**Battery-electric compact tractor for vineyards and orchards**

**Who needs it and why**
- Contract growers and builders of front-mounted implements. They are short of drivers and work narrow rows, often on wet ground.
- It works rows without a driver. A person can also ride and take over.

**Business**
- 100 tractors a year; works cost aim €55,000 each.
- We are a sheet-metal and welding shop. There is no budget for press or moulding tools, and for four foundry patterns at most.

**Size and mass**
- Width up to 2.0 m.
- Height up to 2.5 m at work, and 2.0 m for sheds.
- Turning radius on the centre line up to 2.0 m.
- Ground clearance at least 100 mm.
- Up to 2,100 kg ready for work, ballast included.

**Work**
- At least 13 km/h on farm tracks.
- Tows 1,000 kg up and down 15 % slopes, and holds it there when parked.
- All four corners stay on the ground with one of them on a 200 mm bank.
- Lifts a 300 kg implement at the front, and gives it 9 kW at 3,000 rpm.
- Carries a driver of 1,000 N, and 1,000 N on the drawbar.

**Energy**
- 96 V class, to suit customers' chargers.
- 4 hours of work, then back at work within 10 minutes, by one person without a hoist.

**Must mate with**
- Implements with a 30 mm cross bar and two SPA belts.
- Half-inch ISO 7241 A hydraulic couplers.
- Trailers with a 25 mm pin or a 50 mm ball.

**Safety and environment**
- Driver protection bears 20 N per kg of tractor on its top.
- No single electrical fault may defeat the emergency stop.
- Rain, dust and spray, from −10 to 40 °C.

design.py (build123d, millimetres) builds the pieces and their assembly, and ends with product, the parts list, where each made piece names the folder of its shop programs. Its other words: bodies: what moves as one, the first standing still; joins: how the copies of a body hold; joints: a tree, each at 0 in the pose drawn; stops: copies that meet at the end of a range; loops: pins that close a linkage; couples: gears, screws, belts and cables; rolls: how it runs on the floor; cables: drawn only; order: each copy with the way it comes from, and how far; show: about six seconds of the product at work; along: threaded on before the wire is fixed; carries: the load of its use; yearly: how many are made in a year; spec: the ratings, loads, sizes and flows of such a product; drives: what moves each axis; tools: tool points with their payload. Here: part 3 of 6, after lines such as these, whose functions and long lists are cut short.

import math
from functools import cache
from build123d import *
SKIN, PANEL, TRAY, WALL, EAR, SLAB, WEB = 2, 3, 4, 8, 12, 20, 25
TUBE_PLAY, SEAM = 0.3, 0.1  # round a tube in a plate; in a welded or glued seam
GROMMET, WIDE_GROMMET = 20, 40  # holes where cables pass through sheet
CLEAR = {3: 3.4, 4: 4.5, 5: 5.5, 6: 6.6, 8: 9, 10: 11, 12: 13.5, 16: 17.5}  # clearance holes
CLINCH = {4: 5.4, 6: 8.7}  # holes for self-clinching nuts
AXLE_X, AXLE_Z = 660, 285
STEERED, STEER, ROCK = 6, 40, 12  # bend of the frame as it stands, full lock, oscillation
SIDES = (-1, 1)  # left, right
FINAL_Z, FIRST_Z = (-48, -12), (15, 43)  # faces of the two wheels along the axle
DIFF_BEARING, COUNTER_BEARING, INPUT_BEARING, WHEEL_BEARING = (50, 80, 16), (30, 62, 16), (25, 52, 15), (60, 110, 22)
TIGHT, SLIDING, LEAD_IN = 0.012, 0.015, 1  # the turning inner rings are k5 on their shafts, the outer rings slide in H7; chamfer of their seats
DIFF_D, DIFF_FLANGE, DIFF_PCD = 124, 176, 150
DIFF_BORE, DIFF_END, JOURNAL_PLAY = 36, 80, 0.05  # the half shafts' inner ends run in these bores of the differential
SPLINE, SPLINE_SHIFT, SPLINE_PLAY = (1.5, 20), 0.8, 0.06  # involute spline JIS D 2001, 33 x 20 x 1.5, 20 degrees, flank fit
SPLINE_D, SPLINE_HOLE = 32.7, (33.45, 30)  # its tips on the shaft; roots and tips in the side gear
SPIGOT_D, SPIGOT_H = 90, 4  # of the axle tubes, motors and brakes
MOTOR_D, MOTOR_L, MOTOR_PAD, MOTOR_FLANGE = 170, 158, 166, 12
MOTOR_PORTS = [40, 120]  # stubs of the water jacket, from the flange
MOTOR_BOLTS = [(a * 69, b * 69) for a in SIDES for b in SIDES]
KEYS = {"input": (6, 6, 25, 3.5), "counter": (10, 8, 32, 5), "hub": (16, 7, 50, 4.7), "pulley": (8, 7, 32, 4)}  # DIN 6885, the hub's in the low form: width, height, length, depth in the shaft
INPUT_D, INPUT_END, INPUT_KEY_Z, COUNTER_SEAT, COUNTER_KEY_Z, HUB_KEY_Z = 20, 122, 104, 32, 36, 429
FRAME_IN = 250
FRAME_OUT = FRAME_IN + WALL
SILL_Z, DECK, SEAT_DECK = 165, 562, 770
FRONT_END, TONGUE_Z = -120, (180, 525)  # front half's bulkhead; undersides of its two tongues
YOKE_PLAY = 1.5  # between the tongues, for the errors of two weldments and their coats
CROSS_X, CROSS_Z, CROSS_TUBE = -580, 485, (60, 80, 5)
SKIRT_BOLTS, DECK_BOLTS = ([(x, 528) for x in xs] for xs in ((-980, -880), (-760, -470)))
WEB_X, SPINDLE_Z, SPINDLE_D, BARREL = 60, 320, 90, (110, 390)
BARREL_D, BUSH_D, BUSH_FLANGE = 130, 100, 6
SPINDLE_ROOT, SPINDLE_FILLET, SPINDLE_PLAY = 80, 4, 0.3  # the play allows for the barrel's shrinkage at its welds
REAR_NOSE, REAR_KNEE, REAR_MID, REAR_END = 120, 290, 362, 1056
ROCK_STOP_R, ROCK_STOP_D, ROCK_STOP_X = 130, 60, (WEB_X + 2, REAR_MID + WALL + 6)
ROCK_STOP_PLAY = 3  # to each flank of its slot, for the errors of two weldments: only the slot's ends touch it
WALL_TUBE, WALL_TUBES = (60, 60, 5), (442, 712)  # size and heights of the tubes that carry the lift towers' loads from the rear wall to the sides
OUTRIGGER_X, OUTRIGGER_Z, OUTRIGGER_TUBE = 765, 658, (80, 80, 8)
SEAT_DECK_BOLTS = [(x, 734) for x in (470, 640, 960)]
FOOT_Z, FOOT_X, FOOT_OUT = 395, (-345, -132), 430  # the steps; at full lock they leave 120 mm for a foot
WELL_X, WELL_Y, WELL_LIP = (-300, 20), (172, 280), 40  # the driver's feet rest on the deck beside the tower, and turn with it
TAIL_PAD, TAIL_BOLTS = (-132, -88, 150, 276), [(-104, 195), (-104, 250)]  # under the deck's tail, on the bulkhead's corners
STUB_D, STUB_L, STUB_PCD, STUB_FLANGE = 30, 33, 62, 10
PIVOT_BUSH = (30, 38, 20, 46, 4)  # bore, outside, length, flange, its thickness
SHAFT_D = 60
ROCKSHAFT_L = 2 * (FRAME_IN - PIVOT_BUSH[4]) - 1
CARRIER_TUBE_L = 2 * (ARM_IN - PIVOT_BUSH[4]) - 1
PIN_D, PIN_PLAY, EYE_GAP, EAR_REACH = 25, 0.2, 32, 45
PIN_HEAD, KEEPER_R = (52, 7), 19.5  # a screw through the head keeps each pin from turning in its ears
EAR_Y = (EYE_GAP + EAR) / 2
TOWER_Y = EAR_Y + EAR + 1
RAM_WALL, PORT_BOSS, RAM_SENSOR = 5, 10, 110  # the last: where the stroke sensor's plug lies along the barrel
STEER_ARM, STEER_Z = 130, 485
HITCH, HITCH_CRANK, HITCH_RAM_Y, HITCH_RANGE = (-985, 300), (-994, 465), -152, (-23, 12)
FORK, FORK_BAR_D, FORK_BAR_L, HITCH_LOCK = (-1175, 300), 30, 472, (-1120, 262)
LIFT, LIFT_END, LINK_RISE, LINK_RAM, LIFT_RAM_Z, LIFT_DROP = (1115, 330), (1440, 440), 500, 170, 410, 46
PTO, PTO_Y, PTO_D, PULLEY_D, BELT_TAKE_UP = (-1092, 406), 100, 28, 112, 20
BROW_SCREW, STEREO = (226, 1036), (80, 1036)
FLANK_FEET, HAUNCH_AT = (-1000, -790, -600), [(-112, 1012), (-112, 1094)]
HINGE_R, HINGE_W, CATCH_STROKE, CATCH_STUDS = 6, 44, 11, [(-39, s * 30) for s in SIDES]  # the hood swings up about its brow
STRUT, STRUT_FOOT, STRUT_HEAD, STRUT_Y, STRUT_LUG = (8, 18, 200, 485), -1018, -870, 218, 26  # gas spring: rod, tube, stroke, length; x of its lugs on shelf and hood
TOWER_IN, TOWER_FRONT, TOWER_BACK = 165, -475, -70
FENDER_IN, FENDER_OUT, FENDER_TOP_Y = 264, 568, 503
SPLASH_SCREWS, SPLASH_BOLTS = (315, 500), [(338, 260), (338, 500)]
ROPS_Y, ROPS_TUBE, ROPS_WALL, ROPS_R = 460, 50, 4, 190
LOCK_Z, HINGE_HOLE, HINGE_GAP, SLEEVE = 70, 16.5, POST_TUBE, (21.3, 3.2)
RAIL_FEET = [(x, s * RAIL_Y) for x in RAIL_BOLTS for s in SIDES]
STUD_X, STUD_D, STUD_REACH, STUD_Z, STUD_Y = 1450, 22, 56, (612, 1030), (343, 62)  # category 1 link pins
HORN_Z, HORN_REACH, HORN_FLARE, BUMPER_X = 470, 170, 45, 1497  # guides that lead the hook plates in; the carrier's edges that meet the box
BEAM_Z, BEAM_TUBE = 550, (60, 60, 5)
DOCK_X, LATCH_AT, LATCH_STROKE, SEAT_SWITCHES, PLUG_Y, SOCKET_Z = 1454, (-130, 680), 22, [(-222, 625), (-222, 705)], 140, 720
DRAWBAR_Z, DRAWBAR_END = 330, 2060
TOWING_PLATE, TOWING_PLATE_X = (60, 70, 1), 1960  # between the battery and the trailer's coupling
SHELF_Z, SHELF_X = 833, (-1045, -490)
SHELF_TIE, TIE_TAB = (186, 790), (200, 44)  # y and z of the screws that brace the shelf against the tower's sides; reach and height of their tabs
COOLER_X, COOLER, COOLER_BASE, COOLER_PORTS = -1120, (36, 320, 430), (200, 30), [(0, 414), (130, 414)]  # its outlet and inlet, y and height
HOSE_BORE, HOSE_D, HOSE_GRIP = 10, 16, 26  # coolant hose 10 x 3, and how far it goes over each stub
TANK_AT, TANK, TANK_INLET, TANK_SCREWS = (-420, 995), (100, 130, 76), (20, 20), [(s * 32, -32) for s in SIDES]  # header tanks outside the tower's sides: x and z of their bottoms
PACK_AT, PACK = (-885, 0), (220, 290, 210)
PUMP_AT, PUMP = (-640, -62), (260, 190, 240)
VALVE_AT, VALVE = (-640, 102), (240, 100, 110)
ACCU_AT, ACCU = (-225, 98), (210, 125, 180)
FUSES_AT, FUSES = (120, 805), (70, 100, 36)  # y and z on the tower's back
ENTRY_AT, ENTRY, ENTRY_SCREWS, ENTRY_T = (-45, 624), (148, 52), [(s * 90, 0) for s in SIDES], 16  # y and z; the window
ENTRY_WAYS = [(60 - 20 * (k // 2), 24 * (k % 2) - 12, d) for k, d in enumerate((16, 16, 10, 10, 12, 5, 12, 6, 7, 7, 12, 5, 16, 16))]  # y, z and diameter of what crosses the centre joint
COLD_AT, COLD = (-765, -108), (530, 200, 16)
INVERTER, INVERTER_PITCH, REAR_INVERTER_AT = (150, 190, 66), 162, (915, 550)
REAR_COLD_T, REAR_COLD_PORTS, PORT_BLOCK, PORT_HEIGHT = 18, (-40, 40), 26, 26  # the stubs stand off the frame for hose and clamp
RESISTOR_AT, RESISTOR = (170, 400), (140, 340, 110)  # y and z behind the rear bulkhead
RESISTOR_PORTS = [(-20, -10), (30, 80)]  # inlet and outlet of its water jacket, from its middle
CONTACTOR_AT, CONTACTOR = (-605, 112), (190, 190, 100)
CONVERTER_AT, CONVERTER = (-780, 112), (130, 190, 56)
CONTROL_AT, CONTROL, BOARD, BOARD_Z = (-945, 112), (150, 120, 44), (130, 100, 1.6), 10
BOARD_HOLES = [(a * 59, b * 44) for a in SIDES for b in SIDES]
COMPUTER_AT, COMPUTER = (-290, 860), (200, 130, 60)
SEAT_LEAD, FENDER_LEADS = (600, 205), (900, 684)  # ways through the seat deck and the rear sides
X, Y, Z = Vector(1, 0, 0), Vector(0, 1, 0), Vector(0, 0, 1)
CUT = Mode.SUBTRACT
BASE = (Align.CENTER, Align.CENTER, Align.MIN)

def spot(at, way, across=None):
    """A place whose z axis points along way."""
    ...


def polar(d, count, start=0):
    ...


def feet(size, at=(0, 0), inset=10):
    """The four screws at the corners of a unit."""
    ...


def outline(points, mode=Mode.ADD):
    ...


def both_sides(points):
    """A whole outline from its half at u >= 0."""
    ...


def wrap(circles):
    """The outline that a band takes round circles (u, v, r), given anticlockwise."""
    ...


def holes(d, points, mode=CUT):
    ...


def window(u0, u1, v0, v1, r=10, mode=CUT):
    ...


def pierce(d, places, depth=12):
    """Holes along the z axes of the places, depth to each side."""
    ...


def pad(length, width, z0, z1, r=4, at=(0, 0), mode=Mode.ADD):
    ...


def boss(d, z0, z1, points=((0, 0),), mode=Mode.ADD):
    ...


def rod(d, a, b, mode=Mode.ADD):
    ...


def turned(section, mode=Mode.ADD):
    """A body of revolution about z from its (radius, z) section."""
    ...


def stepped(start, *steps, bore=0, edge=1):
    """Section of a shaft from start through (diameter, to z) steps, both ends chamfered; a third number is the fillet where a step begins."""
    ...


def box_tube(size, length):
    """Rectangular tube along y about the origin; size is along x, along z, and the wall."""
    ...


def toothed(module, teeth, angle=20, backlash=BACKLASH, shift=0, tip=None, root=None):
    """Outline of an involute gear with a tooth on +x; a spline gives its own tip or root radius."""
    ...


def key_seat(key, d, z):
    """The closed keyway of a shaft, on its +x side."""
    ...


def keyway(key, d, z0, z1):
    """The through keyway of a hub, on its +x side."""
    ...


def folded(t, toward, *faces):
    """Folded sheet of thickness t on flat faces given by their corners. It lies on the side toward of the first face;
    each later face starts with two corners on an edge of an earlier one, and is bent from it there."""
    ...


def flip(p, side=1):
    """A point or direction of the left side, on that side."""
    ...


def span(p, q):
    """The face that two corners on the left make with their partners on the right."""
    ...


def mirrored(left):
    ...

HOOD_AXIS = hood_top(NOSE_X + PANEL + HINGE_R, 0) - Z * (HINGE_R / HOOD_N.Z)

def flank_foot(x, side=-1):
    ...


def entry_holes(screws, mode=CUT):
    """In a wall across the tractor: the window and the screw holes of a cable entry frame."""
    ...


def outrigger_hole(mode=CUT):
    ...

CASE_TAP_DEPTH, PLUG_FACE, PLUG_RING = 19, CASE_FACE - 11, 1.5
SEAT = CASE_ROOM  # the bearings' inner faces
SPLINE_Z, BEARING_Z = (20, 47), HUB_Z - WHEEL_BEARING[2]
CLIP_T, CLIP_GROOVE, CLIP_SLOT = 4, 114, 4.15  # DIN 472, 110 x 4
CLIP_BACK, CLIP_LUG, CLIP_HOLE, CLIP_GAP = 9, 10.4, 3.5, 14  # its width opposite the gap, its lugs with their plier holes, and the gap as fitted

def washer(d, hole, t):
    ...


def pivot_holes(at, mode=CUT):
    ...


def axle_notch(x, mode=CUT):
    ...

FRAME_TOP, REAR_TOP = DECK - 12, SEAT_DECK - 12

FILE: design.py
def make_cross_tube():
    with BuildPart() as tube:
        box_tube(CROSS_TUBE, 2 * FRAME_IN)
    return tube.part


def pin_hole(at, way):
    """The hole of a pin, and beside it the tapped one of its keeper screw."""
    holes(PIN_D, [at])
    holes(6, [(at[0] + KEEPER_R * way[0], at[1] + KEEPER_R * way[1])])


def ear(reach):
    """A lug about its pin; its root lies toward -x."""
    with BuildPart() as lug:
        with BuildSketch():
            outline([(-reach, -28), (28, -28, 28), (28, 28, 28), (-reach, 28)])
            pin_hole((0, 0), (-1, 0))
        extrude(amount=EAR / 2, both=True)
    return lug.part


def make_cylinder_ear():
    return ear(EAR_REACH)


def make_steering_ear():
    return ear(WEB_X)


def make_frame_tongue():
    with BuildPart() as tongue:
        with BuildSketch():
            outline([(FRONT_END, -FRAME_IN), (FRONT_END + 25, -FRAME_IN, 10), (-30, -80, 60), (52, -44, 40), (52, 44, 40), (-30, 80, 60), (FRONT_END + 25, FRAME_IN, 10), (FRONT_END, FRAME_IN)])
            pivot_holes((0, 0))
        extrude(amount=EAR)
    return tongue.part


def make_footboard():
    """About the middle of its root; it reaches out along +y."""
    half, out = (FOOT_X[1] - FOOT_X[0]) / 2 - PANEL, FOOT_OUT - FRAME_OUT
    with BuildPart() as board:
        folded(PANEL, Z, [(-half, 0, 0), (half, 0, 0), (half, out, 0), (-half, out, 0)], *[[(s * half, 0, 0), (s * half, out, 0), (s * half, out, -26), (s * half, 0, -80)] for s in SIDES])
        boss(16, -1, 4, [(x, y) for x in (-60, -30, 30, 60) for y in (40, 90, 140)], CUT)  # drains and grips
    return board.part


def make_tail_pad():
    """The tower's side wall stands over it."""
    with BuildPart() as tail_pad:
        with BuildSketch():
            window(*TAIL_PAD, 4, Mode.ADD)
            holes(8, TAIL_BOLTS)
        extrude(amount=WALL / 2, both=True)
    return tail_pad.part


def make_pto_plate():
    """Welded on the hitch's rockshaft, so that the pulley swings with the implement; the motor slides in its slots to tighten the belts."""
    (x, z), (u, v) = PTO, HITCH
    with BuildPart() as plate:
        with BuildSketch(Plane.XZ):
            outline([(x - 98, z - 86, 24), (u - 70, z - 86, 30), (u - 40, v - 46, 30), (u + 46, v - 46, 40), (u + 36, z + 86, 20), (x - 98, z + 86, 24)])
            holes(SHAFT_D + 0.4, [HITCH])
            with Locations(PTO):
                SlotCenterToCenter(BELT_TAKE_UP, SPIGOT_D + 0.4, mode=CUT)
                with Locations(*MOTOR_BOLTS):
                    SlotCenterToCenter(BELT_TAKE_UP, CLEAR[8], mode=CUT)
            holes(6, GUARD_SCREWS)
        extrude(amount=WALL / 2, both=True)
    return plate.part


GUARD_SCREWS = [(PTO[0] + 118, PTO[1] + s * 40) for s in SIDES]


def make_belt_guard():
    """Covers the pulley's side, back, top and bottom; the belts leave forward, between the nose and the fork bar."""
    x, z, root, out = PTO[0], PTO[1], PTO_Y + WALL, PTO_Y + 70
    side = [(x - 30, out, z - 74), (x + 88, out, z - 74), (x + 88, out, z + 74), (x - 84, out, z + 74), (x - 84, out, z - 30)]
    back = [(x + 88, out, z - 66), (x + 88, out, z + 66), (x + 88, root, z + 66), (x + 88, root, z - 66)]
    lips = [[(x + u, y, z + s * 74) for u, y in ((front, out), (76, out), (76, root + 13), (front, root + 13))] for s, front in zip(SIDES, (-30, -84))]
    with BuildPart() as guard:
        folded(SKIN, Y, side, back, [back[2], back[3], (x + 134, root, z - 66), (x + 134, root, z + 66)], *lips)
        pierce(CLEAR[6], [spot((u, root, v), Y) for u, v in GUARD_SCREWS], 4)
    return guard.part


GROOVES, GROOVE_TOP, GROOVE_DEEP = (28, 43), 12.8, 14  # two SPA grooves, 15 apart
PULLEY_Z = (17, 54)
PULLEY = [(PTO_D / 2, PULLEY_Z[0] + 0.5), (PTO_D / 2 + 0.5, PULLEY_Z[0]), (PULLEY_D / 2 - 1, PULLEY_Z[0]), (PULLEY_D / 2, PULLEY_Z[0] + 1),
          *[p for z in GROOVES for p in ((PULLEY_D / 2, z - GROOVE_TOP / 2), (PULLEY_D / 2 - GROOVE_DEEP, z - 2.1), (PULLEY_D / 2 - GROOVE_DEEP, z + 2.1), (PULLEY_D / 2, z + GROOVE_TOP / 2))],
          (PULLEY_D / 2, PULLEY_Z[1] - 1), (PULLEY_D / 2 - 1, PULLEY_Z[1]), (PTO_D / 2 + 0.5, PULLEY_Z[1]), (PTO_D / 2, PULLEY_Z[1] - 0.5)]


def make_pto_pulley():
    with BuildPart() as pulley:
        turned(PULLEY)
        keyway("pulley", PTO_D, *PULLEY_Z)
    return pulley.part


def make_pulley_washer():
    return washer(44, CLEAR[10], TRAY)


def pivot_tube(length):
    """Section of a tube with a bush seat at each end."""
    seat, end = PIVOT_BUSH[1] / 2, length / 2
    half = [(SHAFT_D / 2, end - 1), (SHAFT_D / 2 - 1, end), (seat + 0.6, end), (seat, end - 0.6), (seat, end - 30), (seat - 1, end - 30)]
    return [*half, *[(r, -z) for r, z in half[::-1]]]


ROCKSHAFT, CARRIER_TUBE = pivot_tube(ROCKSHAFT_L), pivot_tube(CARRIER_TUBE_L)
PIVOT_STUB = stepped(-STUB_L, (STUB_D - 0.1, 0), (82, STUB_FLANGE))


def shoulder_pin(grip):
    return stepped(-grip - 26.5, (20, -grip - 0.5), (PIN_D - PIN_PLAY, 0), PIN_HEAD, edge=1.5)


GRIPS = (2 * EAR_Y + EAR, 2 * TOWER_Y + EAR)
SHORT_PIN, LONG_PIN = map(shoulder_pin, GRIPS)


def revolved(section):
    with BuildPart() as piece:
        turned(section)
    return piece.part


def make_rockshaft():
    return revolved(ROCKSHAFT)


def make_carrier_tube():
    return revolved(CARRIER_TUBE)


def kept_pin(section):
    with BuildPart() as piece:
        turned(section)
        boss(CLEAR[6], 0, PIN_HEAD[1], [(KEEPER_R, 0)], CUT)
    return piece.part


def make_short_pin():
    return kept_pin(SHORT_PIN)


def make_long_pin():
    return kept_pin(LONG_PIN)


def make_pivot_stub():
    with BuildPart() as stub:
        turned(PIVOT_STUB)
        boss(CLEAR[8], 0, STUB_FLANGE, polar(STUB_PCD, 3, 90), CUT)
    return stub.part


def make_sensor_kingpin():
    """A pivot stub that is tapped on its axis for the angle sensor's magnet."""
    with BuildPart() as kingpin:
        add(make_pivot_stub())
        boss(KINGPIN_TAP[0], -STUB_L, KINGPIN_TAP[1] - STUB_L, mode=CUT)
    return kingpin.part


def make_hitch_arm():
    x, z = HITCH
    with BuildPart() as arm:
        with BuildSketch(Plane.XZ):
            outline([(FORK[0] - 42, z - 52, 12), (FORK[0] + 40, z - 66, 60), (x + 56, z - 66, 50), (x + 56, z + 62, 50), (FORK[0] - 42, z + 46, 12)])
            holes(SHAFT_D + 0.4, [HITCH])
            with Locations((FORK[0] - 40, z + 0.5)):
                SlotCenterToCenter(80, FORK_BAR_D + 1, mode=CUT)
            outline([(FORK[0] - 44, z - 25), (FORK[0] - 20, z), (FORK[0] - 44, z + 25)], CUT)
            holes(CLEAR[16], [HITCH_LOCK])
        extrude(amount=EAR / 2, both=True)
    return arm.part


def make_hitch_crank():
    with BuildPart() as crank:
        with BuildSketch(Plane.XZ):
            wrap([(*HITCH, 50), (*HITCH_CRANK, 29)])
            holes(SHAFT_D + 0.4, [HITCH])
            pin_hole(HITCH_CRANK, (0, -1))
        extrude(amount=EAR / 2, both=True)
    return crank.part


SHELF_FEET = [(x + 22, s * 128) for x in SHELF_X for s in SIDES]
SHELF_TIES = [spot((SHELF_X[1] + 2 * PANEL, s * SHELF_TIE[0], SHELF_TIE[1]), X) for s in SIDES]
COOLER_FEET = [(COOLER_X - 30, s * 90) for s in SIDES]
DECK_TAIL_BOLTS = [(x, s * y) for s in SIDES for x, y in TAIL_BOLTS]
DECK_NUTS = feet(PACK, PACK_AT) + feet(PUMP, PUMP_AT)
ACCU_FEET = [(ACCU_AT[0] + s * (ACCU[0] / 2 - 10), ACCU_AT[1]) for s in SIDES]

DECK_CLINCHES = [*SHELF_FEET, *COOLER_FEET, *ACCU_FEET, *feet(VALVE, VALVE_AT), *[tuple(flank_foot(x, s).position)[:2] for x in FLANK_FEET for s in SIDES]]


def make_deck():
    """Its tail forks round the tower's back into two foot wells, whose lips keep the boots out of the centre joint."""
    z, y, (toe, heel), (inner, outer) = DECK - TRAY, FRAME_OUT, WELL_X, WELL_Y
    half = [(-1174, 188), (-1085, 188), (-1060, y), (toe - 50, y), (toe - 20, outer + TRAY), (heel, outer + TRAY), (heel, inner), (TOWER_BACK + 20, inner), (TOWER_BACK + 4, inner - 16)]
    top = [Vector(x, -w, z) for x, w in half] + [Vector(x, w, z) for x, w in half[::-1]]
    lip, w = DECK + WELL_LIP, outer + TRAY
    flaps = [[(-1010, y, z), (-420, y, z), (-430, y, 508), (-995, y, 508)], [(toe - 20, w, z), (heel, w, z), (heel, w, lip), (toe + 20, w, lip)],
             [(heel, inner, z), (heel, outer - 1, z), (heel, outer - 1, lip), (heel, inner, lip)]]
    with BuildPart() as deck:
        folded(TRAY, Z, top, *[[flip(p, s) for p in flap] for flap in flaps for s in SIDES])
        pierce(CLEAR[8], [spot((bx, s * y, bz), Y) for s in SIDES for bx, bz in SKIRT_BOLTS + DECK_BOLTS], 6)
        boss(CLINCH[6], z, DECK, DECK_CLINCHES, CUT)
        boss(CLEAR[8], z, DECK, DECK_NUTS + DECK_TAIL_BOLTS, CUT)
        boss(16, z, DECK, [(x, s * (inner + outer) / 2 + k * 26) for x in (-270, -220, -170, -55, -15) for s in SIDES for k in SIDES], CUT)  # drains and grips
        pad(160, 190, z, DECK, 20, (-420, 0), CUT)  # cables and hoses to the axle and cylinders
        for size, at in ((PACK, PACK_AT), (PUMP, PUMP_AT)):  # these units' bases close their windows
            pad(size[0] - 60, size[1] - 60, z, DECK, 20, at, CUT)
    return deck.part


def make_shelf():
    z, (front, back) = SHELF_Z - PANEL, SHELF_X
    foot = DECK + PANEL
    legs = [span((x, -215, z), (x, -156, low)) for x, low in ((front, foot), (back, DECK))]
    toes = [span((x, -156, low), (x + 36, -156, low)) for x, low in ((front, foot), (back, DECK))]  # both turned back, so that the shelf lifts past the fan
    with BuildPart() as shelf:
        folded(PANEL, Z, span((front, -215, z), (back, -215, z)), *legs, *toes)
        with BuildSketch(Plane.YZ.offset((front + back) / 2)):
            outline(both_sides([(104, DECK - 40), (104, DECK + 30, 60), (152, z - 100, 60), (152, z - 22, 25)]))  # the fan draws through both legs
        extrude(amount=400, both=True, mode=CUT)
        for size, at in ((COLD, COLD_AT), (CONTACTOR, CONTACTOR_AT), (CONVERTER, CONVERTER_AT)):  # these units' bases close their windows
            pad(size[0] - 70, size[1] - 70, z, SHELF_Z, 20, at, CUT)
        boss(CLEAR[6], DECK, foot, SHELF_FEET, CUT)
        boss(CLINCH[6], z, SHELF_Z, SHELF_CLINCHES, CUT)
        pierce(CLINCH[6], SHELF_TIES)
    return shelf.part


CONTROL_EARS = CONTROL[1] / 2 + 11
SHELF_CLINCHES = [*feet(COLD, COLD_AT), *feet(CONTACTOR, CONTACTOR_AT), *feet(CONVERTER, CONVERTER_AT), *[(CONTROL_AT[0], CONTROL_AT[1] + s * CONTROL_EARS) for s in SIDES]]
CONTROL_LID_SCREWS = [(s * (CONTROL[0] / 2 + 6), 0) for s in SIDES]
CONTROL_PORTS, SOCKET_H = [(x, s) for x in (-32, 32) for s in SIDES], 48
CONTROL_SOCKETS = [(x, s * 38) for x, s in CONTROL_PORTS]
SOCKET_POLES = {"A": 12, "B": 8, "C": 14, "D": 16}  # no two sockets or pigtails share coding or pole count
GASKET_T, GASKET_GAP = 2, 1.4


def make_control_case():
    length, width, height = CONTROL
    with BuildPart() as case:
        pad(length, width, 0, height - GASKET_GAP, 8)
        pad(length + 24, 14, 0, height - GASKET_GAP, 5)
        pad(30, width + 42, 0, 5, 8)
        boss(10, 0, height, CONTROL_LID_SCREWS)
        pad(length - 6, width - 6, 3, height, 5, mode=CUT)
        boss(8, 2, BOARD_Z, BOARD_HOLES)
        boss(2.3, 1.4, BOARD_Z, BOARD_HOLES, CUT)
        boss(3.2, height - 14, height, CONTROL_LID_SCREWS, CUT)
        boss(CLEAR[6], 0, 5, [(0, s * CONTROL_EARS) for s in SIDES], CUT)
    return case.part


def make_control_gasket():
    with BuildPart() as gasket:
        pad(*CONTROL[:2], 0, GASKET_T, 8)
        pad(CONTROL[0] - 6, CONTROL[1] - 6, 0, GASKET_T, 5, mode=CUT)
    return gasket.part


def make_control_lid():
    with BuildPart() as lid:
        with BuildSketch():
            RectangleRounded(CONTROL[0] + 26, CONTROL[1], 8)
            holes(CLEAR[4], CONTROL_LID_SCREWS)
            holes(22.3, CONTROL_SOCKETS)
        extrude(amount=SKIN)
    return lid.part


def make_control_board():
    with BuildPart() as board:
        with BuildSketch():
            Rectangle(*BOARD[:2])
            holes(3.2, BOARD_HOLES)
        extrude(amount=BOARD[2])
    return board.part


# ---------------------------------------------------------------- centre joint

LUG_Z = (TONGUE_Z[0] + EAR + PIVOT_BUSH[4], TONGUE_Z[1] - PIVOT_BUSH[4] - YOKE_PLAY - SLAB)
MAGNET_HEAD, MAGNET_SHANK, SENSOR_GAP, SENSOR_H = 10, 12, 3, 20
KINGPIN_TAP = (8, MAGNET_SHANK + 6)
SENSOR_Z = TONGUE_Z[1] + EAR - STUB_L - MAGNET_HEAD - SENSOR_GAP - SENSOR_H
SENSOR_SCREWS = [(0, s * 16) for s in SIDES]
SPINDLE_END = BARREL[1] + BUSH_FLANGE + 0.5
SPINDLE = stepped(WEB_X, (SPINDLE_ROOT, WEB_X + WEB), (BARREL_D - 2, BARREL[0] - BUSH_FLANGE), (SPINDLE_D - SPINDLE_PLAY, SPINDLE_END, SPINDLE_FILLET), edge=1.5)
BARREL_TUBE = [(BUSH_D / 2 + 0.6, 0), (BARREL_D / 2 - 1, 0), (BARREL_D / 2, 1), (BARREL_D / 2, BARREL[1] - BARREL[0] - 1), (BARREL_D / 2 - 1, BARREL[1] - BARREL[0]),
               *[(BUSH_D / 2 + dr, BARREL[1] - BARREL[0] - dz) for dr, dz in ((0.6, 0), (0, 0.6), (0, 56), (-2, 56))], *[(BUSH_D / 2 + dr, dz) for dr, dz in ((-2, 56), (0, 56), (0, 0.6))]]
BARREL_BUSH = stepped(-54, (BUSH_D + 0.09, 0), (BARREL_D - 2, BUSH_FLANGE), bore=SPINDLE_D)
BARREL_BUSH[-2:] = [(SPINDLE_D / 2 + SPINDLE_FILLET, BUSH_FLANGE), (SPINDLE_D / 2, BUSH_FLANGE - SPINDLE_FILLET)]  # clears the spindle's fillet
THRUST_BOLTS = polar(56, 3)


def make_yoke_web():
    with BuildPart() as web:
        with BuildSketch(Plane.YZ):
            top, swing = LUG_Z[1] + SLAB, ROCK - math.degrees((ROCK_STOP_PLAY - SEAM / 2) / ROCK_STOP_R)
            outline([(-85, LUG_Z[0], 8), (85, LUG_Z[0], 8), (85, 330, 60), (STEER_ARM + 38, 440, 20), (STEER_ARM + 38, top, 8), (-105, top, 20), (-105, 420, 60), (-85, 330, 60)])
            holes(SPINDLE_ROOT + 0.4, [(0, SPINDLE_Z)])
            SlotArc(Edge.make_circle(ROCK_STOP_R, Plane((0, SPINDLE_Z, 0)), 90 - swing, 90 + swing), ROCK_STOP_D + 2 * ROCK_STOP_PLAY, mode=CUT)
        extrude(amount=WEB)
    return web.part


def make_yoke_lug():
    with BuildPart() as lug:
        with BuildSketch():
            outline([(WEB_X, -75), (WEB_X, 75), (-44, 38, 36), (-44, -38, 36)])
            holes(PIVOT_BUSH[1], [(0, 0)])
        extrude(amount=SLAB)
    return lug.part


def make_sensor_shelf():
    """Hangs from the upper lug, ahead of the rock stop's slot."""
    knee = (WEB_X - 18, -28, 0)
    with BuildPart() as shelf:
        folded(TRAY, -Z, span((-22, -28, 0), knee), span(knee, (*knee[:2], LUG_Z[1] - SENSOR_Z)))
        boss(CLEAR[4], -TRAY, 0, SENSOR_SCREWS, CUT)
    return shelf.part


def make_spindle():
    with BuildPart() as spindle:
        turned(SPINDLE)
        boss(12, SPINDLE_END - 26, SPINDLE_END, THRUST_BOLTS, CUT)
    return spindle.part


NIPPLE = spot((0, -BARREL_D / 2, (BARREL[1] - BARREL[0]) / 2), -Y)  # fills the room between the bushes with grease


def make_barrel():
    with BuildPart() as barrel:
        turned(BARREL_TUBE)
        pierce(6, [NIPPLE], (BARREL_D - BUSH_D) / 2 + 4)
    return barrel.part


def make_barrel_bush():
    return revolved(BARREL_BUSH)


def make_thrust_plate():
    with BuildPart() as plate:
        with BuildSketch():
            Circle(BARREL_D / 2 - 1)
            holes(CLEAR[12], THRUST_BOLTS)
        extrude(amount=EAR)
    return plate.part


def make_rock_stop():
    with BuildPart() as stop:
        boss(ROCK_STOP_D, *ROCK_STOP_X)
    return stop.part


# ---------------------------------------------------------------- rear frame and battery lift

TOP_PIVOT, TOP_END = (LIFT[0], LIFT[1] + LINK_RISE), (LIFT_END[0], LIFT_END[1] + LINK_RISE)
LINK_L = math.dist(LIFT, LIFT_END)
LINK_PIN = tuple(a + (b - a) * LINK_RAM / LINK_L for a, b in zip(TOP_PIVOT, TOP_END))
LIFT_ANCHOR = (LIFT[0], LIFT_RAM_Z)


def make_rear_side_left():
    side = [(REAR_KNEE, SILL_Z), (1010, SILL_Z), (LIFT[0] + 58, LIFT[1] - 50), (LIFT[0] + 58, LIFT[1] + 50), (REAR_END + WALL, 480), (REAR_END + WALL, REAR_TOP), (REAR_MID, REAR_TOP), (REAR_KNEE, 560)]
    toe = (REAR_NOSE + EAR + 5.3, -112)
    with BuildPart() as plate:
        folded(WALL, -Y, [(x, -FRAME_IN, z) for x, z in side], [(REAR_KNEE, -FRAME_IN, SILL_Z), (REAR_KNEE, -FRAME_IN, 560), (*toe, 500), (*toe, 225)])
        with BuildSketch(Plane.XZ.offset(FRAME_IN)):
            axle_notch(AXLE_X, Mode.ADD)
            pivot_holes(LIFT, Mode.ADD)
            holes(8, SEAT_DECK_BOLTS + SPLASH_BOLTS, Mode.ADD)
            holes(6, feet(INVERTER, REAR_INVERTER_AT), Mode.ADD)
            holes(WIDE_GROMMET, [FENDER_LEADS], Mode.ADD)
            window(800, 990, 225, 400, 40, Mode.ADD)  # for a spanner on brake and motor
            window(420, 530, 235, 620, 40, Mode.ADD)
            window(870, 960, 485, 615, 30, Mode.ADD)  # behind the node and the cold plate
            window(580, 705, 440, 620, 40, Mode.ADD)
            outrigger_hole(Mode.ADD)
        extrude(amount=WALL, mode=CUT)
    return plate.part


def make_rear_side_right():
    return mirrored(make_rear_side_left())


def make_rear_nose():
    with BuildPart() as plate:
        with BuildSketch(Plane.YZ):
            outline(both_sides([(130, 215, 10), (130, 510, 10)]))
            holes(BARREL_D + 0.4, [(0, SPINDLE_Z)])
            holes(ROCK_STOP_D + 0.4, [(0, SPINDLE_Z + ROCK_STOP_R)])
        extrude(amount=EAR)
    return plate.part


def make_rear_bulkhead():
    with BuildPart() as wall:
        with BuildSketch(Plane.YZ):
            outline(both_sides([(FRAME_IN, SILL_Z + 40), (FRAME_IN, REAR_TOP)]))
            holes(BARREL_D + 0.4, [(0, SPINDLE_Z)])
            holes(ROCK_STOP_D + 0.4, [(0, SPINDLE_Z + ROCK_STOP_R)])
            entry_holes(6)
            holes(6, feet(RESISTOR, RESISTOR_AT))
            for s in SIDES:
                window(s * 110, s * 210, 260, 540, 30)
            window(85, 210, 590, 715, 30)
        extrude(amount=WALL)
    return wall.part


def make_rear_wall():
    with BuildPart() as wall:
        with BuildSketch(Plane.YZ):
            outline(both_sides([(FRAME_IN, LIFT[1] + 40), (FRAME_IN, REAR_TOP), (70, TOP_PIVOT[1] + 45, 20)]))
            for s in SIDES:
                window(s * 75, s * 205, 480, 660, 25)
        extrude(amount=WALL)
    return wall.part


def make_wall_tube():
    with BuildPart() as tube:
        box_tube(WALL_TUBE, 2 * FRAME_IN)
    return tube.part


def make_outrigger():
    with BuildPart() as tube:
        box_tube(OUTRIGGER_TUBE, 2 * (FENDER_OUT - TRAY))
    return tube.part


def make_lift_tower():
    x = REAR_END + WALL
    with BuildPart() as tower:
        with BuildSketch(Plane.XZ):
            outline([(x, LIFT_RAM_Z - 28), (LIFT[0] + 28, LIFT_RAM_Z - 28, 28), (LIFT[0] + 28, LIFT_RAM_Z + 28, 28), (x + 22, LIFT_RAM_Z + 28, 5), (LIFT[0] + 34, TOP_PIVOT[1] - 40, 40),
                     (LIFT[0] + 34, TOP_PIVOT[1] + 34, 30), (x, TOP_PIVOT[1] + 34)])
            for pivot in (LIFT_ANCHOR, TOP_PIVOT):
                pin_hole(pivot, (-1, 0))
        extrude(amount=EAR / 2, both=True)
    return tower.part


def make_eye_spacer():
    return washer(50, PIN_D + 0.4, EAR)


def make_seat_deck():
    z, y, front = SEAT_DECK - TRAY, FRAME_OUT, 300
    with BuildPart() as deck:
        folded(TRAY, Z, span((front, -y, z), (REAR_END - 6, -y, z)), span((front, -215, z), (front - 62, -190, z - 92)),
               *[[(445, s * y, z), (1030, s * y, z), (1020, s * y, 714), (452, s * y, 714)] for s in SIDES])
        pierce(CLEAR[8], [spot((bx, s * y, bz), Y) for s in SIDES for bx, bz in SEAT_DECK_BOLTS], 6)
        boss(CLEAR[8], z, SEAT_DECK, RAIL_FEET, CUT)
        boss(GROMMET, z, SEAT_DECK, [SEAT_LEAD], CUT)
        pad(600, 210, z, SEAT_DECK, 40, (690, 0), CUT)  # under the seat pan, for a hand on the hoses
    return deck.part


def make_lift_arm():
    with BuildPart() as arm:
        with BuildSketch(Plane.XZ):
            wrap([(*LIFT, 49), (*LIFT_END, 47)])
            holes(SHAFT_D + 0.4, [LIFT])
            pivot_holes(LIFT_END)
        extrude(amount=EAR / 2, both=True)
    return arm.part


def make_top_link():
    with BuildPart() as link:
        with BuildSketch(Plane.XZ):
            wrap([(*TOP_PIVOT, 30), (*LINK_PIN, 44), (*TOP_END, 30), (*LINK_PIN, 44)])
            holes(PIN_D, [TOP_PIVOT, TOP_END])
            pin_hole(LINK_PIN, (0, -1))
        extrude(amount=EAR / 2, both=True)
    return link.part


def make_link_web():
    with BuildPart() as web:
        with BuildSketch():
            Rectangle(80, EYE_GAP)
        extrude(amount=WALL / 2, both=True)
    return web.part


def hook(z, top):
    """The seat of a battery stud, with its lead-in."""
    r = STUD_D / 2 + 0.5
    outline([(STUD_X - r, z - r + 0.5, r), (STUD_X + r, z - r + 0.5, r), (STUD_X + r, z + 16), (STUD_X + r + 16, z + 46), (STUD_X + r + 16, top + 1), (STUD_X - r - 42, top + 1), (STUD_X - r, z + 16)], CUT)


def make_mast():
    x, foot = LIFT_END[0], DRAWBAR_Z + SLAB
    with BuildPart() as mast:
        with BuildSketch(Plane.XZ):
            outline([(x - 50, foot), (1680, foot), (1680, foot + 12, 6), (BUMPER_X, foot + 30, 10), (BUMPER_X, STUD_Z[1] + 34, 12), (x - 10, STUD_Z[1] + 34), (x - 40, STUD_Z[1] + 84, 5), (x - 50, STUD_Z[1] + 84, 4)])
            hook(STUD_Z[1], STUD_Z[1] + 90)
            holes(SHAFT_D + 0.4, [LIFT_END])
            pin_hole(TOP_END, (0, -1))
            window(x - 18, x + 24, BEAM_Z + 90, TOP_END[1] - 70, 20)
            with Locations((x, BEAM_Z)):
                RectangleRounded(BEAM_TUBE[0] + TUBE_PLAY, BEAM_TUBE[1] + TUBE_PLAY, 2 * BEAM_TUBE[2], mode=CUT)
        extrude(amount=EAR / 2, both=True)
    return mast.part


HOOK_Y = STUD_Y[0] - EAR - 3
PLUG_SCREWS = [(0, s * 56) for s in SIDES]
LATCH_SCREWS = [(0, s * 36) for s in SIDES]


def make_carrier_beam():
    with BuildPart() as beam:
        box_tube(BEAM_TUBE, 2 * (HOOK_Y - EAR / 2))
        boss(5, BEAM_TUBE[1] / 2 - BEAM_TUBE[2], BEAM_TUBE[1] / 2, [(x, PLUG_Y + y) for x, y in PLUG_SCREWS], CUT)
    return beam.part


def make_hook_plate():
    x = LIFT_END[0]
    with BuildPart() as plate:
        with BuildSketch(Plane.XZ):
            outline([(x - 42, BEAM_Z - 42, 10), (BUMPER_X, BEAM_Z - 42, 10), (BUMPER_X, STUD_Z[0] + 32, 12), (x - 42, STUD_Z[0] + 32, 8)])
            hook(STUD_Z[0], STUD_Z[0] + 90)
            holes(12, [(x, BEAM_Z - 16)])
        extrude(amount=EAR / 2, both=True)
    return plate.part


def make_dock_plate():
    low = BEAM_Z + BEAM_TUBE[1] / 2
    with BuildPart() as plate:
        with BuildSketch(Plane.YZ):
            outline([(-TOWER_Y - EAR / 2, low), (-TOWER_Y - EAR / 2, 740), (-250, 740, 20), (-250, low)])
            holes(20.6, [LATCH_AT])
            holes(6, [(LATCH_AT[0] + u, LATCH_AT[1] + v) for u, v in LATCH_SCREWS])
            holes(18.3, SEAT_SWITCHES)
        extrude(amount=WALL)
    return plate.part


def make_towing_plate():
    """Says what the hitch has to carry before the tractor tows or takes a slope."""
    with BuildPart() as plate:
        pad(*TOWING_PLATE[:2], 0, TOWING_PLATE[2])
    return plate.part


def make_drawbar():
    with BuildPart() as bar:
        with BuildSketch():
            outline([(LIFT_END[0] - 62, -56, 10), (1700, -56, 200), (DRAWBAR_END + 40, -40, 36), (DRAWBAR_END + 40, 40, 36), (1700, 56, 200), (LIFT_END[0] - 62, 56, 10)])
            holes(26, [(DRAWBAR_END, 0)])  # for a 25 mm drawbar pin or the shank of a 50 mm ball
        extrude(amount=SLAB)
    return bar.part


# ---------------------------------------------------------------- standard parts

HEX = {3: (5.5, 2, 2.4), 4: (7, 2.8, 3.2), 5: (8, 3.5, 4.7), 6: (10, 4, 5.2), 8: (13, 5.3, 6.8), 10: (16, 6.4, 8.4), 12: (18, 7.5, 10.8), 16: (24, 10, 14.8), 20: (30, 12.5, 18)}  # flats, head, nut
CAP = {3: (5.5, 2.5), 4: (7, 3), 5: (8.5, 4), 6: (10, 5), 8: (13, 6), 10: (16, 8), 12: (18, 10)}  # head, key
WASHERS = {12: (13, 24, 2.5)}  # bore, outside, thickness


def hexagon(flats, z0, z1, mode=Mode.ADD):
    with BuildSketch(Plane.XY.offset(z0)) as section:
        RegularPolygon(flats / 2, 6, major_radius=False)
    extrude(section.sketch, z1 - z0, mode=mode)


def hex_bolt(d, length, head=None):
    with BuildPart() as bolt:
        boss(d, -length, 0)
        hexagon(HEX[d][0], 0, head or HEX[d][1])
    return bolt.part


def cap_screw(d, length):
    with BuildPart() as screw:
        boss(d, -length, 0)
        boss(CAP[d][0], 0, d)
        hexagon(CAP[d][1], 0.45 * d, d, CUT)
    return screw.part


def button_screw(d, length):
    with BuildPart() as screw:
        turned([(0, -length), (d / 2, -length), (d / 2, 0), (0.875 * d, 0), (0.875 * d, 0.1 * d), (0.7 * d, 0.36 * d), (0.4 * d, 0.55 * d), (0, 0.55 * d)])
        hexagon(CAP[d][1] - 1, 0.2 * d, d, CUT)
    return screw.part


def tapping_screw(d, length):
    with BuildPart() as screw:
        boss(d, -length, 0)
        boss(1.92 * d, 0, 0.72 * d)
    return screw.part


def lock_nut(d):
    with BuildPart() as nut:
        hexagon(HEX[d][0], 0, HEX[d][2])
        boss(0.9 * HEX[d][0], HEX[d][2], HEX[d][2] + max(0.3 * d, 1.8))
        boss(d, 0, 2 * d, mode=CUT)
    return nut.part


def panel_nut(d):
    with BuildPart() as nut:
        hexagon(d + 5, 0, 5)
        boss(d, 0, 5, mode=CUT)
    return nut.part


def ring(bore, outer, z0, z1):
    with BuildPart() as piece:
        boss(outer, z0, z1)
        if bore:
            boss(bore, z0, z1, mode=CUT)
    return piece.part


def ball_row(size, play):
    """Section of the inner ring's rim with its row of balls, which is drawn as one ring."""
    bore, outer, width = size
    r, rise = 0.34 * bore + 0.16 * outer + play, 0.06 * (outer - bore)
    return [(r, 0), (r, 0.2 * width - play), (r + rise, 0.2 * width - play, 1), (r + rise, 0.8 * width + play, 1), (r, 0.8 * width + play), (r, width)]


def inner_ring(size):
    r, width = size[0] / 2, size[2]
    return revolved([(r, 0.6), (r + 0.6, 0), *ball_row(size, 0), (r + 0.6, width), (r, width - 0.6)])


def outer_ring(size):
    r, width = size[1] / 2, size[2]
    return revolved([(r, 0.6), (r - 0.6, 0), *ball_row(size, 0.03), (r - 0.6, width), (r, width - 0.6)])


def shaft_seal(size):
    r, outer, width = size[0] / 2, size[1] / 2 + 0.15, size[2]
    return revolved([(r + 1.5, 0), (outer, 0), (outer, width), (outer - 2, width), (outer - 2, 2), (r + 3, 2), (r + 2, width - 1), (r, width - 1), (r, width - 2.5)])


def parallel_key(key):
    with BuildPart() as piece:
        with BuildSketch():
            SlotOverall(KEYS[key][2], KEYS[key][0])
        extrude(amount=KEYS[key][1])
    return piece.part


def clinch_nut(d):
    body, height = {4: (7.9, 2), 6: (11, 4)}[d]
    return revolved([(d / 2, -0.9), (CLINCH[d] / 2, -0.9), (CLINCH[d] / 2, 0), (body / 2, 0), (body / 2, height), (d / 2, height)])


def clinch_stud(d, length):
    return revolved([(0, 0), (d / 2, 0), (d / 2, length), (0, length)])


def plain_washer(d):
    bore, outer, t = WASHERS[d]
    return ring(bore, outer, 0, t)


def make_hinge_washer():
    return ring(17, 30, 0, (HINGE_GAP - ROPS_TUBE) / 2)


def make_weld_nut():
    with BuildPart() as nut:
        hexagon(14, 0, 6.5)
        boss(8, 0, 6.5, mode=CUT)
    return nut.part


def grommet(hole):
    r = hole / 2
    return revolved([(r - 1.5, -8), (1.025 * r, -8), (1.025 * r, 0), (r + 3.5, 0), (r + 3.5, 2, 1), (r - 1.5, 2, 1)])


def make_pivot_bush():
    bore, outer, length, flange, t = PIVOT_BUSH
    return revolved([(bore / 2, t - length), (outer / 2 + 0.04, t - length), (outer / 2 + 0.04, 0), (flange / 2, 0), (flange / 2, t), (bore / 2, t)])


def make_circlip():
    r = CLIP_GROOVE / 2
    lug_r = CLIP_LUG / 2
    across = CLIP_GAP / 2 + lug_r
    lugs = [(math.sqrt((r - lug_r - SEAM) ** 2 - across ** 2), s * across) for s in SIDES]
    with BuildPart() as clip:
        with BuildSketch():
            Circle(r)
            holes(2 * r - 1.6 * CLIP_BACK, [(0.2 * CLIP_BACK, 0)])  # off centre: the ring thins toward its lugs
            Rectangle(r, 2 * across, align=(Align.MIN, Align.CENTER), mode=CUT)
            holes(CLIP_LUG, lugs, Mode.ADD)
            holes(CLIP_HOLE, lugs)
        extrude(amount=CLIP_T)
    return clip.part


def make_oil_plug():
    with BuildPart() as plug:
        boss(16, -12, 0)
        boss(21, 0, 3)
        hexagon(8, -4.5, 3, CUT)
    return plug.part


def make_breather():
    with BuildPart() as breather:
        boss(16, -12, 0)
        hexagon(22, 0, 7)
        boss(18, 7, 18)
    return breather.part


def make_grease_nipple():
    with BuildPart() as nipple:
        turned([(0, -5.5), (3, -5.5), (3, 3), (2.45, 4.4), (2.45, 5.8), (3.25, 6.8), (3.25, 7.9), (1.6, 10.5), (0, 10.5)])
        hexagon(7, 0, 3)
    return nipple.part


def make_plug_ring():
    return ring(16.2, 22, 0, PLUG_RING)


def detent_pin(grip):
    """A 16 mm pin with a ring to pull it by; the sprung ball past its grip is drawn pressed in."""
    with BuildPart() as pin:
        turned([(0, -grip - 15), (6, -grip - 15), (8, -grip - 11), (8, 0), (11, 0), (11, 4), (0, 4)])
        with BuildSketch(Plane.YZ):
            with Locations((0, 20)):
                Circle(18)
                Circle(14, mode=CUT)
        extrude(amount=2, both=True)
    return pin.part


def make_cable_tie():
    """Drawn round the hoop's tube."""
    with BuildPart() as tie:
        with BuildSketch():
            RectangleRounded(ROPS_TUBE + 2.7, ROPS_TUBE + 2.7, 2 * ROPS_WALL + 1.35)
            RectangleRounded(ROPS_TUBE + 0.1, ROPS_TUBE + 0.1, 2 * ROPS_WALL + 0.05, mode=CUT)
        extrude(amount=2.4, both=True)
        pad(5.6, 8, -4, 4, 1, (ROPS_TUBE / 2 + 3, 0))
    return tie.part


SHOULDER_L = 12


def make_shoulder_screw():
    """ISO 7379, 8 x 12; its shoulder seats on z = 0."""
    with BuildPart() as screw:
        turned([(0, -11), (3, -11), (3, -2.6), (2.3, -2.6), (2.3, 0), (4, 0), (4, SHOULDER_L), (6.5, SHOULDER_L), (6.5, SHOULDER_L + 5.5), (0, SHOULDER_L + 5.5)])
        hexagon(4, SHOULDER_L + 2.2, SHOULDER_L + 5.5, CUT)
    return screw.part


# ---------------------------------------------------------------- bought units

def ram_eye(x, way):
    rod(50, (x, -15, 0), (x, 15, 0))
    with Locations((x + way * 14.5, 0, 0)):
        Box(29, 30, 40)
    rod(PIN_D + 0.2, (x, -15, 0), (x, 15, 0), CUT)


def ram_ports(size):
    """Where the two ports lie along the barrel, and how high their bosses stand."""
    return (55, 91 + size[2]), size[0] / 2 + RAM_WALL + PORT_BOSS


def ram_barrel(size, sensor=False):
    """Along x from its rear pin; the ports look along +z."""
    (bore, rod_d, *_), (ports, height) = size, ram_ports(size)
    gland = (ports[1] + 73, 0, 0)
    with BuildPart() as barrel:
        rod(bore + 2 * RAM_WALL, (29, 0, 0), gland)
        boss(25, 0, height, [(x, 0) for x in ports])
        if sensor:
            boss(25, 0, height, [(RAM_SENSOR, 0)])
        rod(bore, (51, 0, 0), (ports[1], 0, 0), CUT)
        rod(rod_d + 0.1, (51, 0, 0), gland, CUT)
        ram_eye(0, 1)
    return barrel.part


def ram_rod(size):
    bore, rod_d, _, closed = size
    with BuildPart() as piston:
        rod(bore - 0.1, (51, 0, 0), (91, 0, 0))
        rod(rod_d, (51, 0, 0), (closed - 27, 0, 0))
        ram_eye(closed, -1)
    return piston.part


def strut_eye(x, way):
    boss(16, -5, 5, [(x, 0)])
    with Locations((x + way * 11, 0, 0)):
        Box(20, 12, 10)
    boss(8.1, -5, 5, [(x, 0)], CUT)


def make_strut_tube():
    """Along x from its eye; the piston's meeting the gland ends the hood's swing."""
    rod_d, tube_d, stroke, _ = STRUT
    with BuildPart() as tube:
        rod(tube_d, (20, 0, 0), (stroke + 62, 0, 0))
        rod(tube_d - 3, (30, 0, 0), (stroke + 42, 0, 0), CUT)
        rod(rod_d + 0.1, (30, 0, 0), (stroke + 62, 0, 0), CUT)
        strut_eye(0, 1)
    return tube.part


def make_strut_rod():
    """Pushed right in."""
    rod_d, tube_d, stroke, length = STRUT
    with BuildPart() as piston:
        rod(tube_d - 3.1, (30, 0, 0), (42, 0, 0))
        rod(rod_d, (30, 0, 0), (length - stroke - 20, 0, 0))
        strut_eye(length - stroke, -1)
    return piston.part


def hinge_leaf(length, t, knuckles, gaps, r=HINGE_R):
    """About its pin along z; the leaf runs along +x, its back on y = HINGE_R."""
    with Locations((0, HINGE_R, 0)):
        Box(length, t, HINGE_W, align=(Align.MIN, Align.MAX, Align.CENTER))
    for z in gaps:
        boss(2 * HINGE_R + 1, *z, mode=CUT)
    for z in knuckles:
        boss(2 * r, *z)


def hinge_ends(inner):
    return [(s * inner, s * HINGE_W / 2) for s in SIDES]


HINGE_TAP = spot((HOOD_AXIS.Z - BROW_SCREW[1], HINGE_R, 0), Y)


def make_fixed_leaf():
    with BuildPart() as leaf:
        hinge_leaf(38, 5, hinge_ends(11.2), [(-11.2, 11.2)], HINGE_R - 0.4)
        boss(6, -HINGE_W / 2, HINGE_W / 2)
        pierce(6, [HINGE_TAP])
    return leaf.part


def make_hood_leaf():
    with BuildPart() as leaf:
        hinge_leaf(38, 3, [(-11, 11)], hinge_ends(11))
        boss(6.1, -11, 11, mode=CUT)
    return leaf.part


def make_catch_body():
    """Under the hood, ahead of the hand hold; its spring is not drawn."""
    with BuildPart() as body:
        pad(50, 44, -19, 0, 4, (-39, 0))
        pad(20, 76, -3, 0, 4, (-39, 0))
        boss(CLEAR[4], -3, 0, CATCH_STUDS, CUT)
        pad(50, 24.4, -16.2, -3, 0.2, (-30, 0), CUT)
        pad(6 + CATCH_STROKE, 32.4, -16.2, -3, 0.2, (-41 - CATCH_STROKE / 2, 0), CUT)
    return body.part


def make_catch_bolt():
    """A finger in the hand hold draws it forward; its ramp lets the hood be pushed shut."""
    top = -PANEL - 0.2
    with BuildPart() as bolt:
        with BuildSketch(Plane.XZ):
            outline([(-40, top), (-40, -16), (13, -16), (23.5, -4.5), (23.5, top), (12, top), (12, -12, 3), (-1, -12, 3), (-1, top)])
        extrude(amount=12, both=True)
        pad(6, 32, -16, top, 0.4, (-41, 0))
    return bolt.part


def make_differential_case():
    journal, pilot = (DIFF_BEARING[0] + TIGHT) / 2, DIFF_D / 2 - 0.02
    half = [(DIFF_BORE / 2, 48), (DIFF_BORE / 2, DIFF_END - 1), (DIFF_BORE / 2 + 1, DIFF_END), (journal, DIFF_END), (journal, SEAT), (29, SEAT), (29, 54), (pilot - 5, 54), (pilot, 49)]
    flange = [(pilot, FINAL_Z[1] + EAR), (DIFF_FLANGE / 2, FINAL_Z[1] + EAR), (DIFF_FLANGE / 2, FINAL_Z[1]), (pilot, FINAL_Z[1])]
    with BuildPart() as case:
        turned([(52, 48), *half, *flange, *[(r, -z) for r, z in half[::-1]], (52, -48)])
        rod(16, (-58, 0, 0), (58, 0, 0), CUT)
        rod(36, (0, -70, 24), (0, 70, 24), CUT)
        boss(CLEAR[10], FINAL_Z[1], FINAL_Z[1] + EAR, polar(DIFF_PCD, 6), CUT)
    return case.part


def make_side_gear():
    """A bevel wheel, drawn to its pitch cone, with the JIS D 2001 spline."""
    with BuildPart() as gear:
        turned([(0, SPLINE_Z[0]), (23.8, SPLINE_Z[0]), (45.2, 38), (45.2, 47.9), (0, 47.9)])
        extrude(toothed(*SPLINE, backlash=-SPLINE_PLAY, shift=SPLINE_SHIFT, tip=SPLINE_HOLE[0] / 2, root=SPLINE_HOLE[1] / 2), 50, dir=Z, mode=CUT)
    return gear.part


def make_differential_pinions():
    """Two bevel pinions, drawn to their pitch cones, on their cross pin."""
    half = [(8, 24), (20, 24), (31.8, 38), (31.8, 41), (8, 49), (8, 58), (0, 58)]
    return revolved([*half, *[(r, -z) for r, z in half[::-1]]])


def motor_flange():
    pad(MOTOR_PAD, MOTOR_PAD, 0, MOTOR_FLANGE, 14)
    boss(SPIGOT_D - 0.06, 0.5 - SPIGOT_H, 0)
    boss(CLEAR[8], 0, MOTOR_FLANGE, MOTOR_BOLTS, CUT)


JACKET_PORTS, PTO_PORTS = ([spot((0, 0, z), way) for z in MOTOR_PORTS] for way in ((-5, -3, 0), (-1, 0, 0)))
JACKET_REACH = MOTOR_D / 2 + HOSE_GRIP


def motor_housing(ports):
    """From its flange along +z; terminals and encoder plug toward -y."""
    with BuildPart() as motor:
        boss(MOTOR_D, MOTOR_FLANGE, MOTOR_L)
        chamfer(motor.edges().sort_by(Axis.Z)[-1], 6)
        motor_flange()
        pad(84, 34, 40, 130, 6, (0, -MOTOR_D / 2 - 5))
        with Locations(*ports):
            Cylinder(HOSE_BORE / 2, JACKET_REACH, align=BASE)
        boss(100, 20, MOTOR_L - 24, mode=CUT)
        boss(34.1, -SPIGOT_H, MOTOR_L - 8, mode=CUT)
    return motor.part


def make_traction_motor():
    return motor_housing(JACKET_PORTS)


def make_pto_motor():
    return motor_housing(PTO_PORTS)


def make_traction_rotor():
    """Its hollow shaft slides over the input shaft."""
    with BuildPart() as rotor:
        boss(34, 1, MOTOR_L - 9)
        boss(98, 20.1, MOTOR_L - 24.1)
        boss(INPUT_D + 0.04, 0, 45, mode=CUT)
        keyway("input", INPUT_D, 0, 45)
    return rotor.part


def make_pto_rotor():
    """Its shaft stands out along -z."""
    with BuildPart() as rotor:
        boss(34, -PULLEY_Z[0], MOTOR_L - 9)
        boss(98, 20.1, MOTOR_L - 24.1)
        boss(PTO_D, 1 - PULLEY_Z[1], -PULLEY_Z[0])
        key_seat("pulley", PTO_D, -sum(PULLEY_Z) / 2)
        boss(10, -PULLEY_Z[1], 25 - PULLEY_Z[1], mode=CUT)
    return rotor.part


def make_brake_body():
    with BuildPart() as brake:
        boss(165, MOTOR_FLANGE, 72)
        chamfer(brake.edges().sort_by(Axis.Z)[-1], 3)
        motor_flange()
        boss(140, 12, 24.2, mode=CUT)
        boss(43, -SPIGOT_H, 48, mode=CUT)
    return brake.part

def make_brake_disc():
    with BuildPart() as disc:
        boss(42, 1, 36)
        boss(136, 12.1, 24.1)
        boss(INPUT_D + 0.04, 0, 36, mode=CUT)
        keyway("input", INPUT_D, 0, 36)
    return disc.part


def footed(size, screw):
    """A closed unit on a base plate that has a screw at each corner."""
    length, width, height = size
    pad(length, width, 0, 5, 8)
    with BuildPart(mode=Mode.PRIVATE) as case:
        with BuildSketch(Plane.XY.offset(5)) as plan:
            RectangleRounded(length - 4, width - 4, 6)
            with Locations(*feet(size, inset=0)):
                RectangleRounded(44, 44, 9, mode=CUT)
        extrude(plan.sketch, height - 5)
    add(case.part)
    boss(CLEAR[screw], 0, 5, feet(size), CUT)


def studs(z, points):
    boss(14, z, z + 10, points)


PHASE_STUDS, DC_STUDS = [(x, -55) for x in (-40, 0, 40)], [(x, 55) for x in (-20, 20)]


def make_inverter():
    with BuildPart() as inverter:
        footed(INVERTER, 6)
        for row in (PHASE_STUDS, DC_STUDS):  # sealed covers over the terminals, with a gland for each cable
            pad(2 * row[-1][0] + 22, 30, INVERTER[2], INVERTER[2] + 5, 6, (0, row[0][1]))
            studs(INVERTER[2], row)
        pad(44, 20, INVERTER[2], INVERTER[2] + 14, 4)  # signal plug
    return inverter.part


INVERTERS = [(k * INVERTER_PITCH, 0) for k in (-1, 0, 1)]
INVERTER_SCREWS = [p for at in INVERTERS for p in feet(INVERTER, at)]


def make_rear_node():
    with BuildPart() as node:
        footed((*INVERTER[:2], 40), 6)
    return node.part


COLD_REACH = COLD[0] / 2 + 16 + HOSE_GRIP  # the hoses sit beyond the shelf's edge
REAR_COLD_REACH = INVERTER[0] / 2 + PORT_BLOCK + HOSE_GRIP


def make_cold_plate():
    with BuildPart() as plate:
        pad(*COLD[:2], 0, COLD[2], 8)
        boss(CLEAR[6], 0, COLD[2], feet(COLD), CUT)
        boss(6, 2, COLD[2], INVERTER_SCREWS, CUT)
        for y in (-30, 30):
            rod(HOSE_BORE, (COLD_REACH, y, COLD[2] / 2), (COLD[0] / 2 - 1, y, COLD[2] / 2))
    return plate.part


def make_rear_cold_plate():
    with BuildPart() as plate:
        pad(*INVERTER[:2], 0, REAR_COLD_T, 8)
        boss(CLEAR[6], 0, REAR_COLD_T, feet(INVERTER), CUT)
        width, face = REAR_COLD_PORTS[1] - REAR_COLD_PORTS[0] + 24, HOSE_GRIP - REAR_COLD_REACH
        pad(2 * PORT_BLOCK, width, 0, REAR_COLD_T, 4, (face + PORT_BLOCK, 0))
        pad(PORT_BLOCK - 2, width, 0, PORT_HEIGHT + 10, 4, (face + PORT_BLOCK / 2 - 1, 0))
        for y in REAR_COLD_PORTS:
            rod(HOSE_BORE, (-REAR_COLD_REACH, y, PORT_HEIGHT), (face + 1, y, PORT_HEIGHT))
    return plate.part


def make_brake_resistor():
    """The chopper and its resistor, sealed in a water jacket that vents through its upper stub."""
    with BuildPart() as resistor:
        footed(RESISTOR, 6)
        boss(HOSE_BORE, RESISTOR[2], RESISTOR[2] + HOSE_GRIP, RESISTOR_PORTS)
    return resistor.part


def header_tank(side, caps):
    """Its back lies on z = 0 and it stands along y; the inlet passes through the tower's wall, the outlet looks forward."""
    length, height, depth = TANK
    with BuildPart() as tank:
        pad(length, height, 0, depth, 12, (0, height / 2))
        pad(length - 10, 60, 0, 5, 8, (0, -16))
        boss(CLEAR[6], 0, 5, TANK_SCREWS, CUT)
        boss(HOSE_BORE, -HOSE_GRIP - PANEL, 0, [(-side * TANK_INLET[0], TANK_INLET[1])])
        rod(HOSE_BORE, (0, TANK_INLET[1], depth / 2), (side * (length / 2 + HOSE_GRIP), TANK_INLET[1], depth / 2))
        for x, d in caps:
            rod(d - 10, (x, height - 12, depth / 2), (x, height + 10, depth / 2))
            rod(d, (x, height + 10, depth / 2), (x, height + 26, depth / 2))
    return tank.part


def make_coolant_tank():
    return header_tank(1, [(0, 48)])


def make_oil_tank():
    """With the filter's cover and the filler."""
    return header_tank(-1, [(-20, 56), (30, 36)])


def make_contactor_box():
    with BuildPart() as box:
        footed(CONTACTOR, 6)
        boss(50, CONTACTOR[2], CONTACTOR[2] + 12, [(30, 30)])
        pad(56, 12, CONTACTOR[2] + 12, CONTACTOR[2] + 30, 4, (30, 30))  # service switch
    return box.part


def make_converter():
    with BuildPart() as converter:
        footed(CONVERTER, 6)
        for x in range(-30, 31, 15):
            pad(7, CONVERTER[1] + 2, CONVERTER[2] - 16, CONVERTER[2], 1, (x, 0), CUT)
    return converter.part


def make_fixed_pack():
    with BuildPart() as pack:
        footed(PACK, 8)
    return pack.part


def make_valve_block():
    with BuildPart() as valves:
        footed((*VALVE[:2], 64), 6)
        boss(36, 64, VALVE[2], [(x, 22) for x in (-72, -24, 24, 72)])  # coils: steering, hitch, battery lift, implement
        boss(18, 64, 90, [(0, -10)])  # shut-off valve of the steering wheel's oil
    return valves.part


SUMP_INLET = (80, -50)


def make_pump_unit():
    """Closed sump with the pump in it and the motor on its lid; the header tank keeps it full."""
    with BuildPart() as unit:
        footed((*PUMP[:2], 110), 8)
        boss(128, 110, PUMP[2], [(-45, 0)])
        boss(HOSE_BORE, 110, 110 + HOSE_GRIP, [SUMP_INLET])
    return unit.part


def make_accumulator():
    """Sealed 12 V battery in its hold-down tray."""
    with BuildPart() as battery:
        pad(*ACCU[:2], 0, 5, 8)
        pad(ACCU[0] - 44, ACCU[1], 5, ACCU[2], 6)
        studs(ACCU[2], [(s * 45, -30) for s in SIDES])
        boss(CLEAR[6], 0, 5, [(x - ACCU_AT[0], 0) for x, _ in ACCU_FEET], CUT)
    return battery.part


def make_fuse_block():
    with BuildPart() as block:
        pad(*FUSES[:2], 0, FUSES[2], 6)
        chamfer(block.faces().sort_by(Axis.Z)[-1].edges(), 3)
        boss(4, 0, 9, feet(FUSES), CUT)
    return block.part


def make_cable_entry():
    """A split frame whose rubber inserts grip each cable and hose."""
    with BuildPart() as frame:
        pad(2 * ENTRY_SCREWS[1][0] + 24, ENTRY[1] + 16, 0, ENTRY_T, 6)
        boss(CLEAR[6], 0, ENTRY_T, ENTRY_SCREWS, CUT)
        for y, z, d in ENTRY_WAYS:
            boss(d + 0.4, 0, ENTRY_T, [(y, z)], CUT)
    return frame.part


def make_computer():
    with BuildPart() as computer:
        pad(*COMPUTER[:2], 0, COMPUTER[2], 8)
        for x in range(-75, 76, 25):
            pad(12, COMPUTER[1] + 2, COMPUTER[2] - 12, COMPUTER[2], 1, (x, 0), CUT)
        boss(6, 0, 14, feet(COMPUTER), CUT)
    return computer.part


def make_cooler():
    """Radiator with its fan and coolant pump. The fan blows forward: it draws cool air from beside the tower, over packs and inverters."""
    with BuildPart() as cooler:
        for _, y in COOLER_FEET:
            pad(66, 30, 0, 5, 8, (-9, y))
        pad(COOLER[0], COOLER_BASE[0], 5, COOLER_BASE[1], 3)
        pad(*COOLER[:2], COOLER_BASE[1], COOLER[2], 4)
        for y, z in COOLER_PORTS:
            rod(HOSE_BORE, (0, y, z), (COOLER[0] / 2 + HOSE_GRIP, y, z))
        rod(290, (18, 0, 232), (56, 0, 232))
        rod(276, (22, 0, 232), (56, 0, 232), CUT)
        for d in range(290, 90, -26):  # the guard's rings
            rod(d, (56, 0, 232), (59, 0, 232))
            rod(d - 7, (56, 0, 232), (59, 0, 232), CUT)
        with Locations((57.5, 0, 232)):
            Box(3, 286, 8)
        rod(90, (18, 0, 232), (60, 0, 232))
        for k in range(7):
            with Locations(spot((38, 0, 232), X) * Rot(0, 0, k * 360 / 7) * Pos(86, 0) * Rot(25, 0, 0)):
                Box(96, 52, 2)
        boss(CLEAR[6], 0, 5, [(x - COOLER_X, y) for x, y in COOLER_FEET], CUT)
    return cooler.part
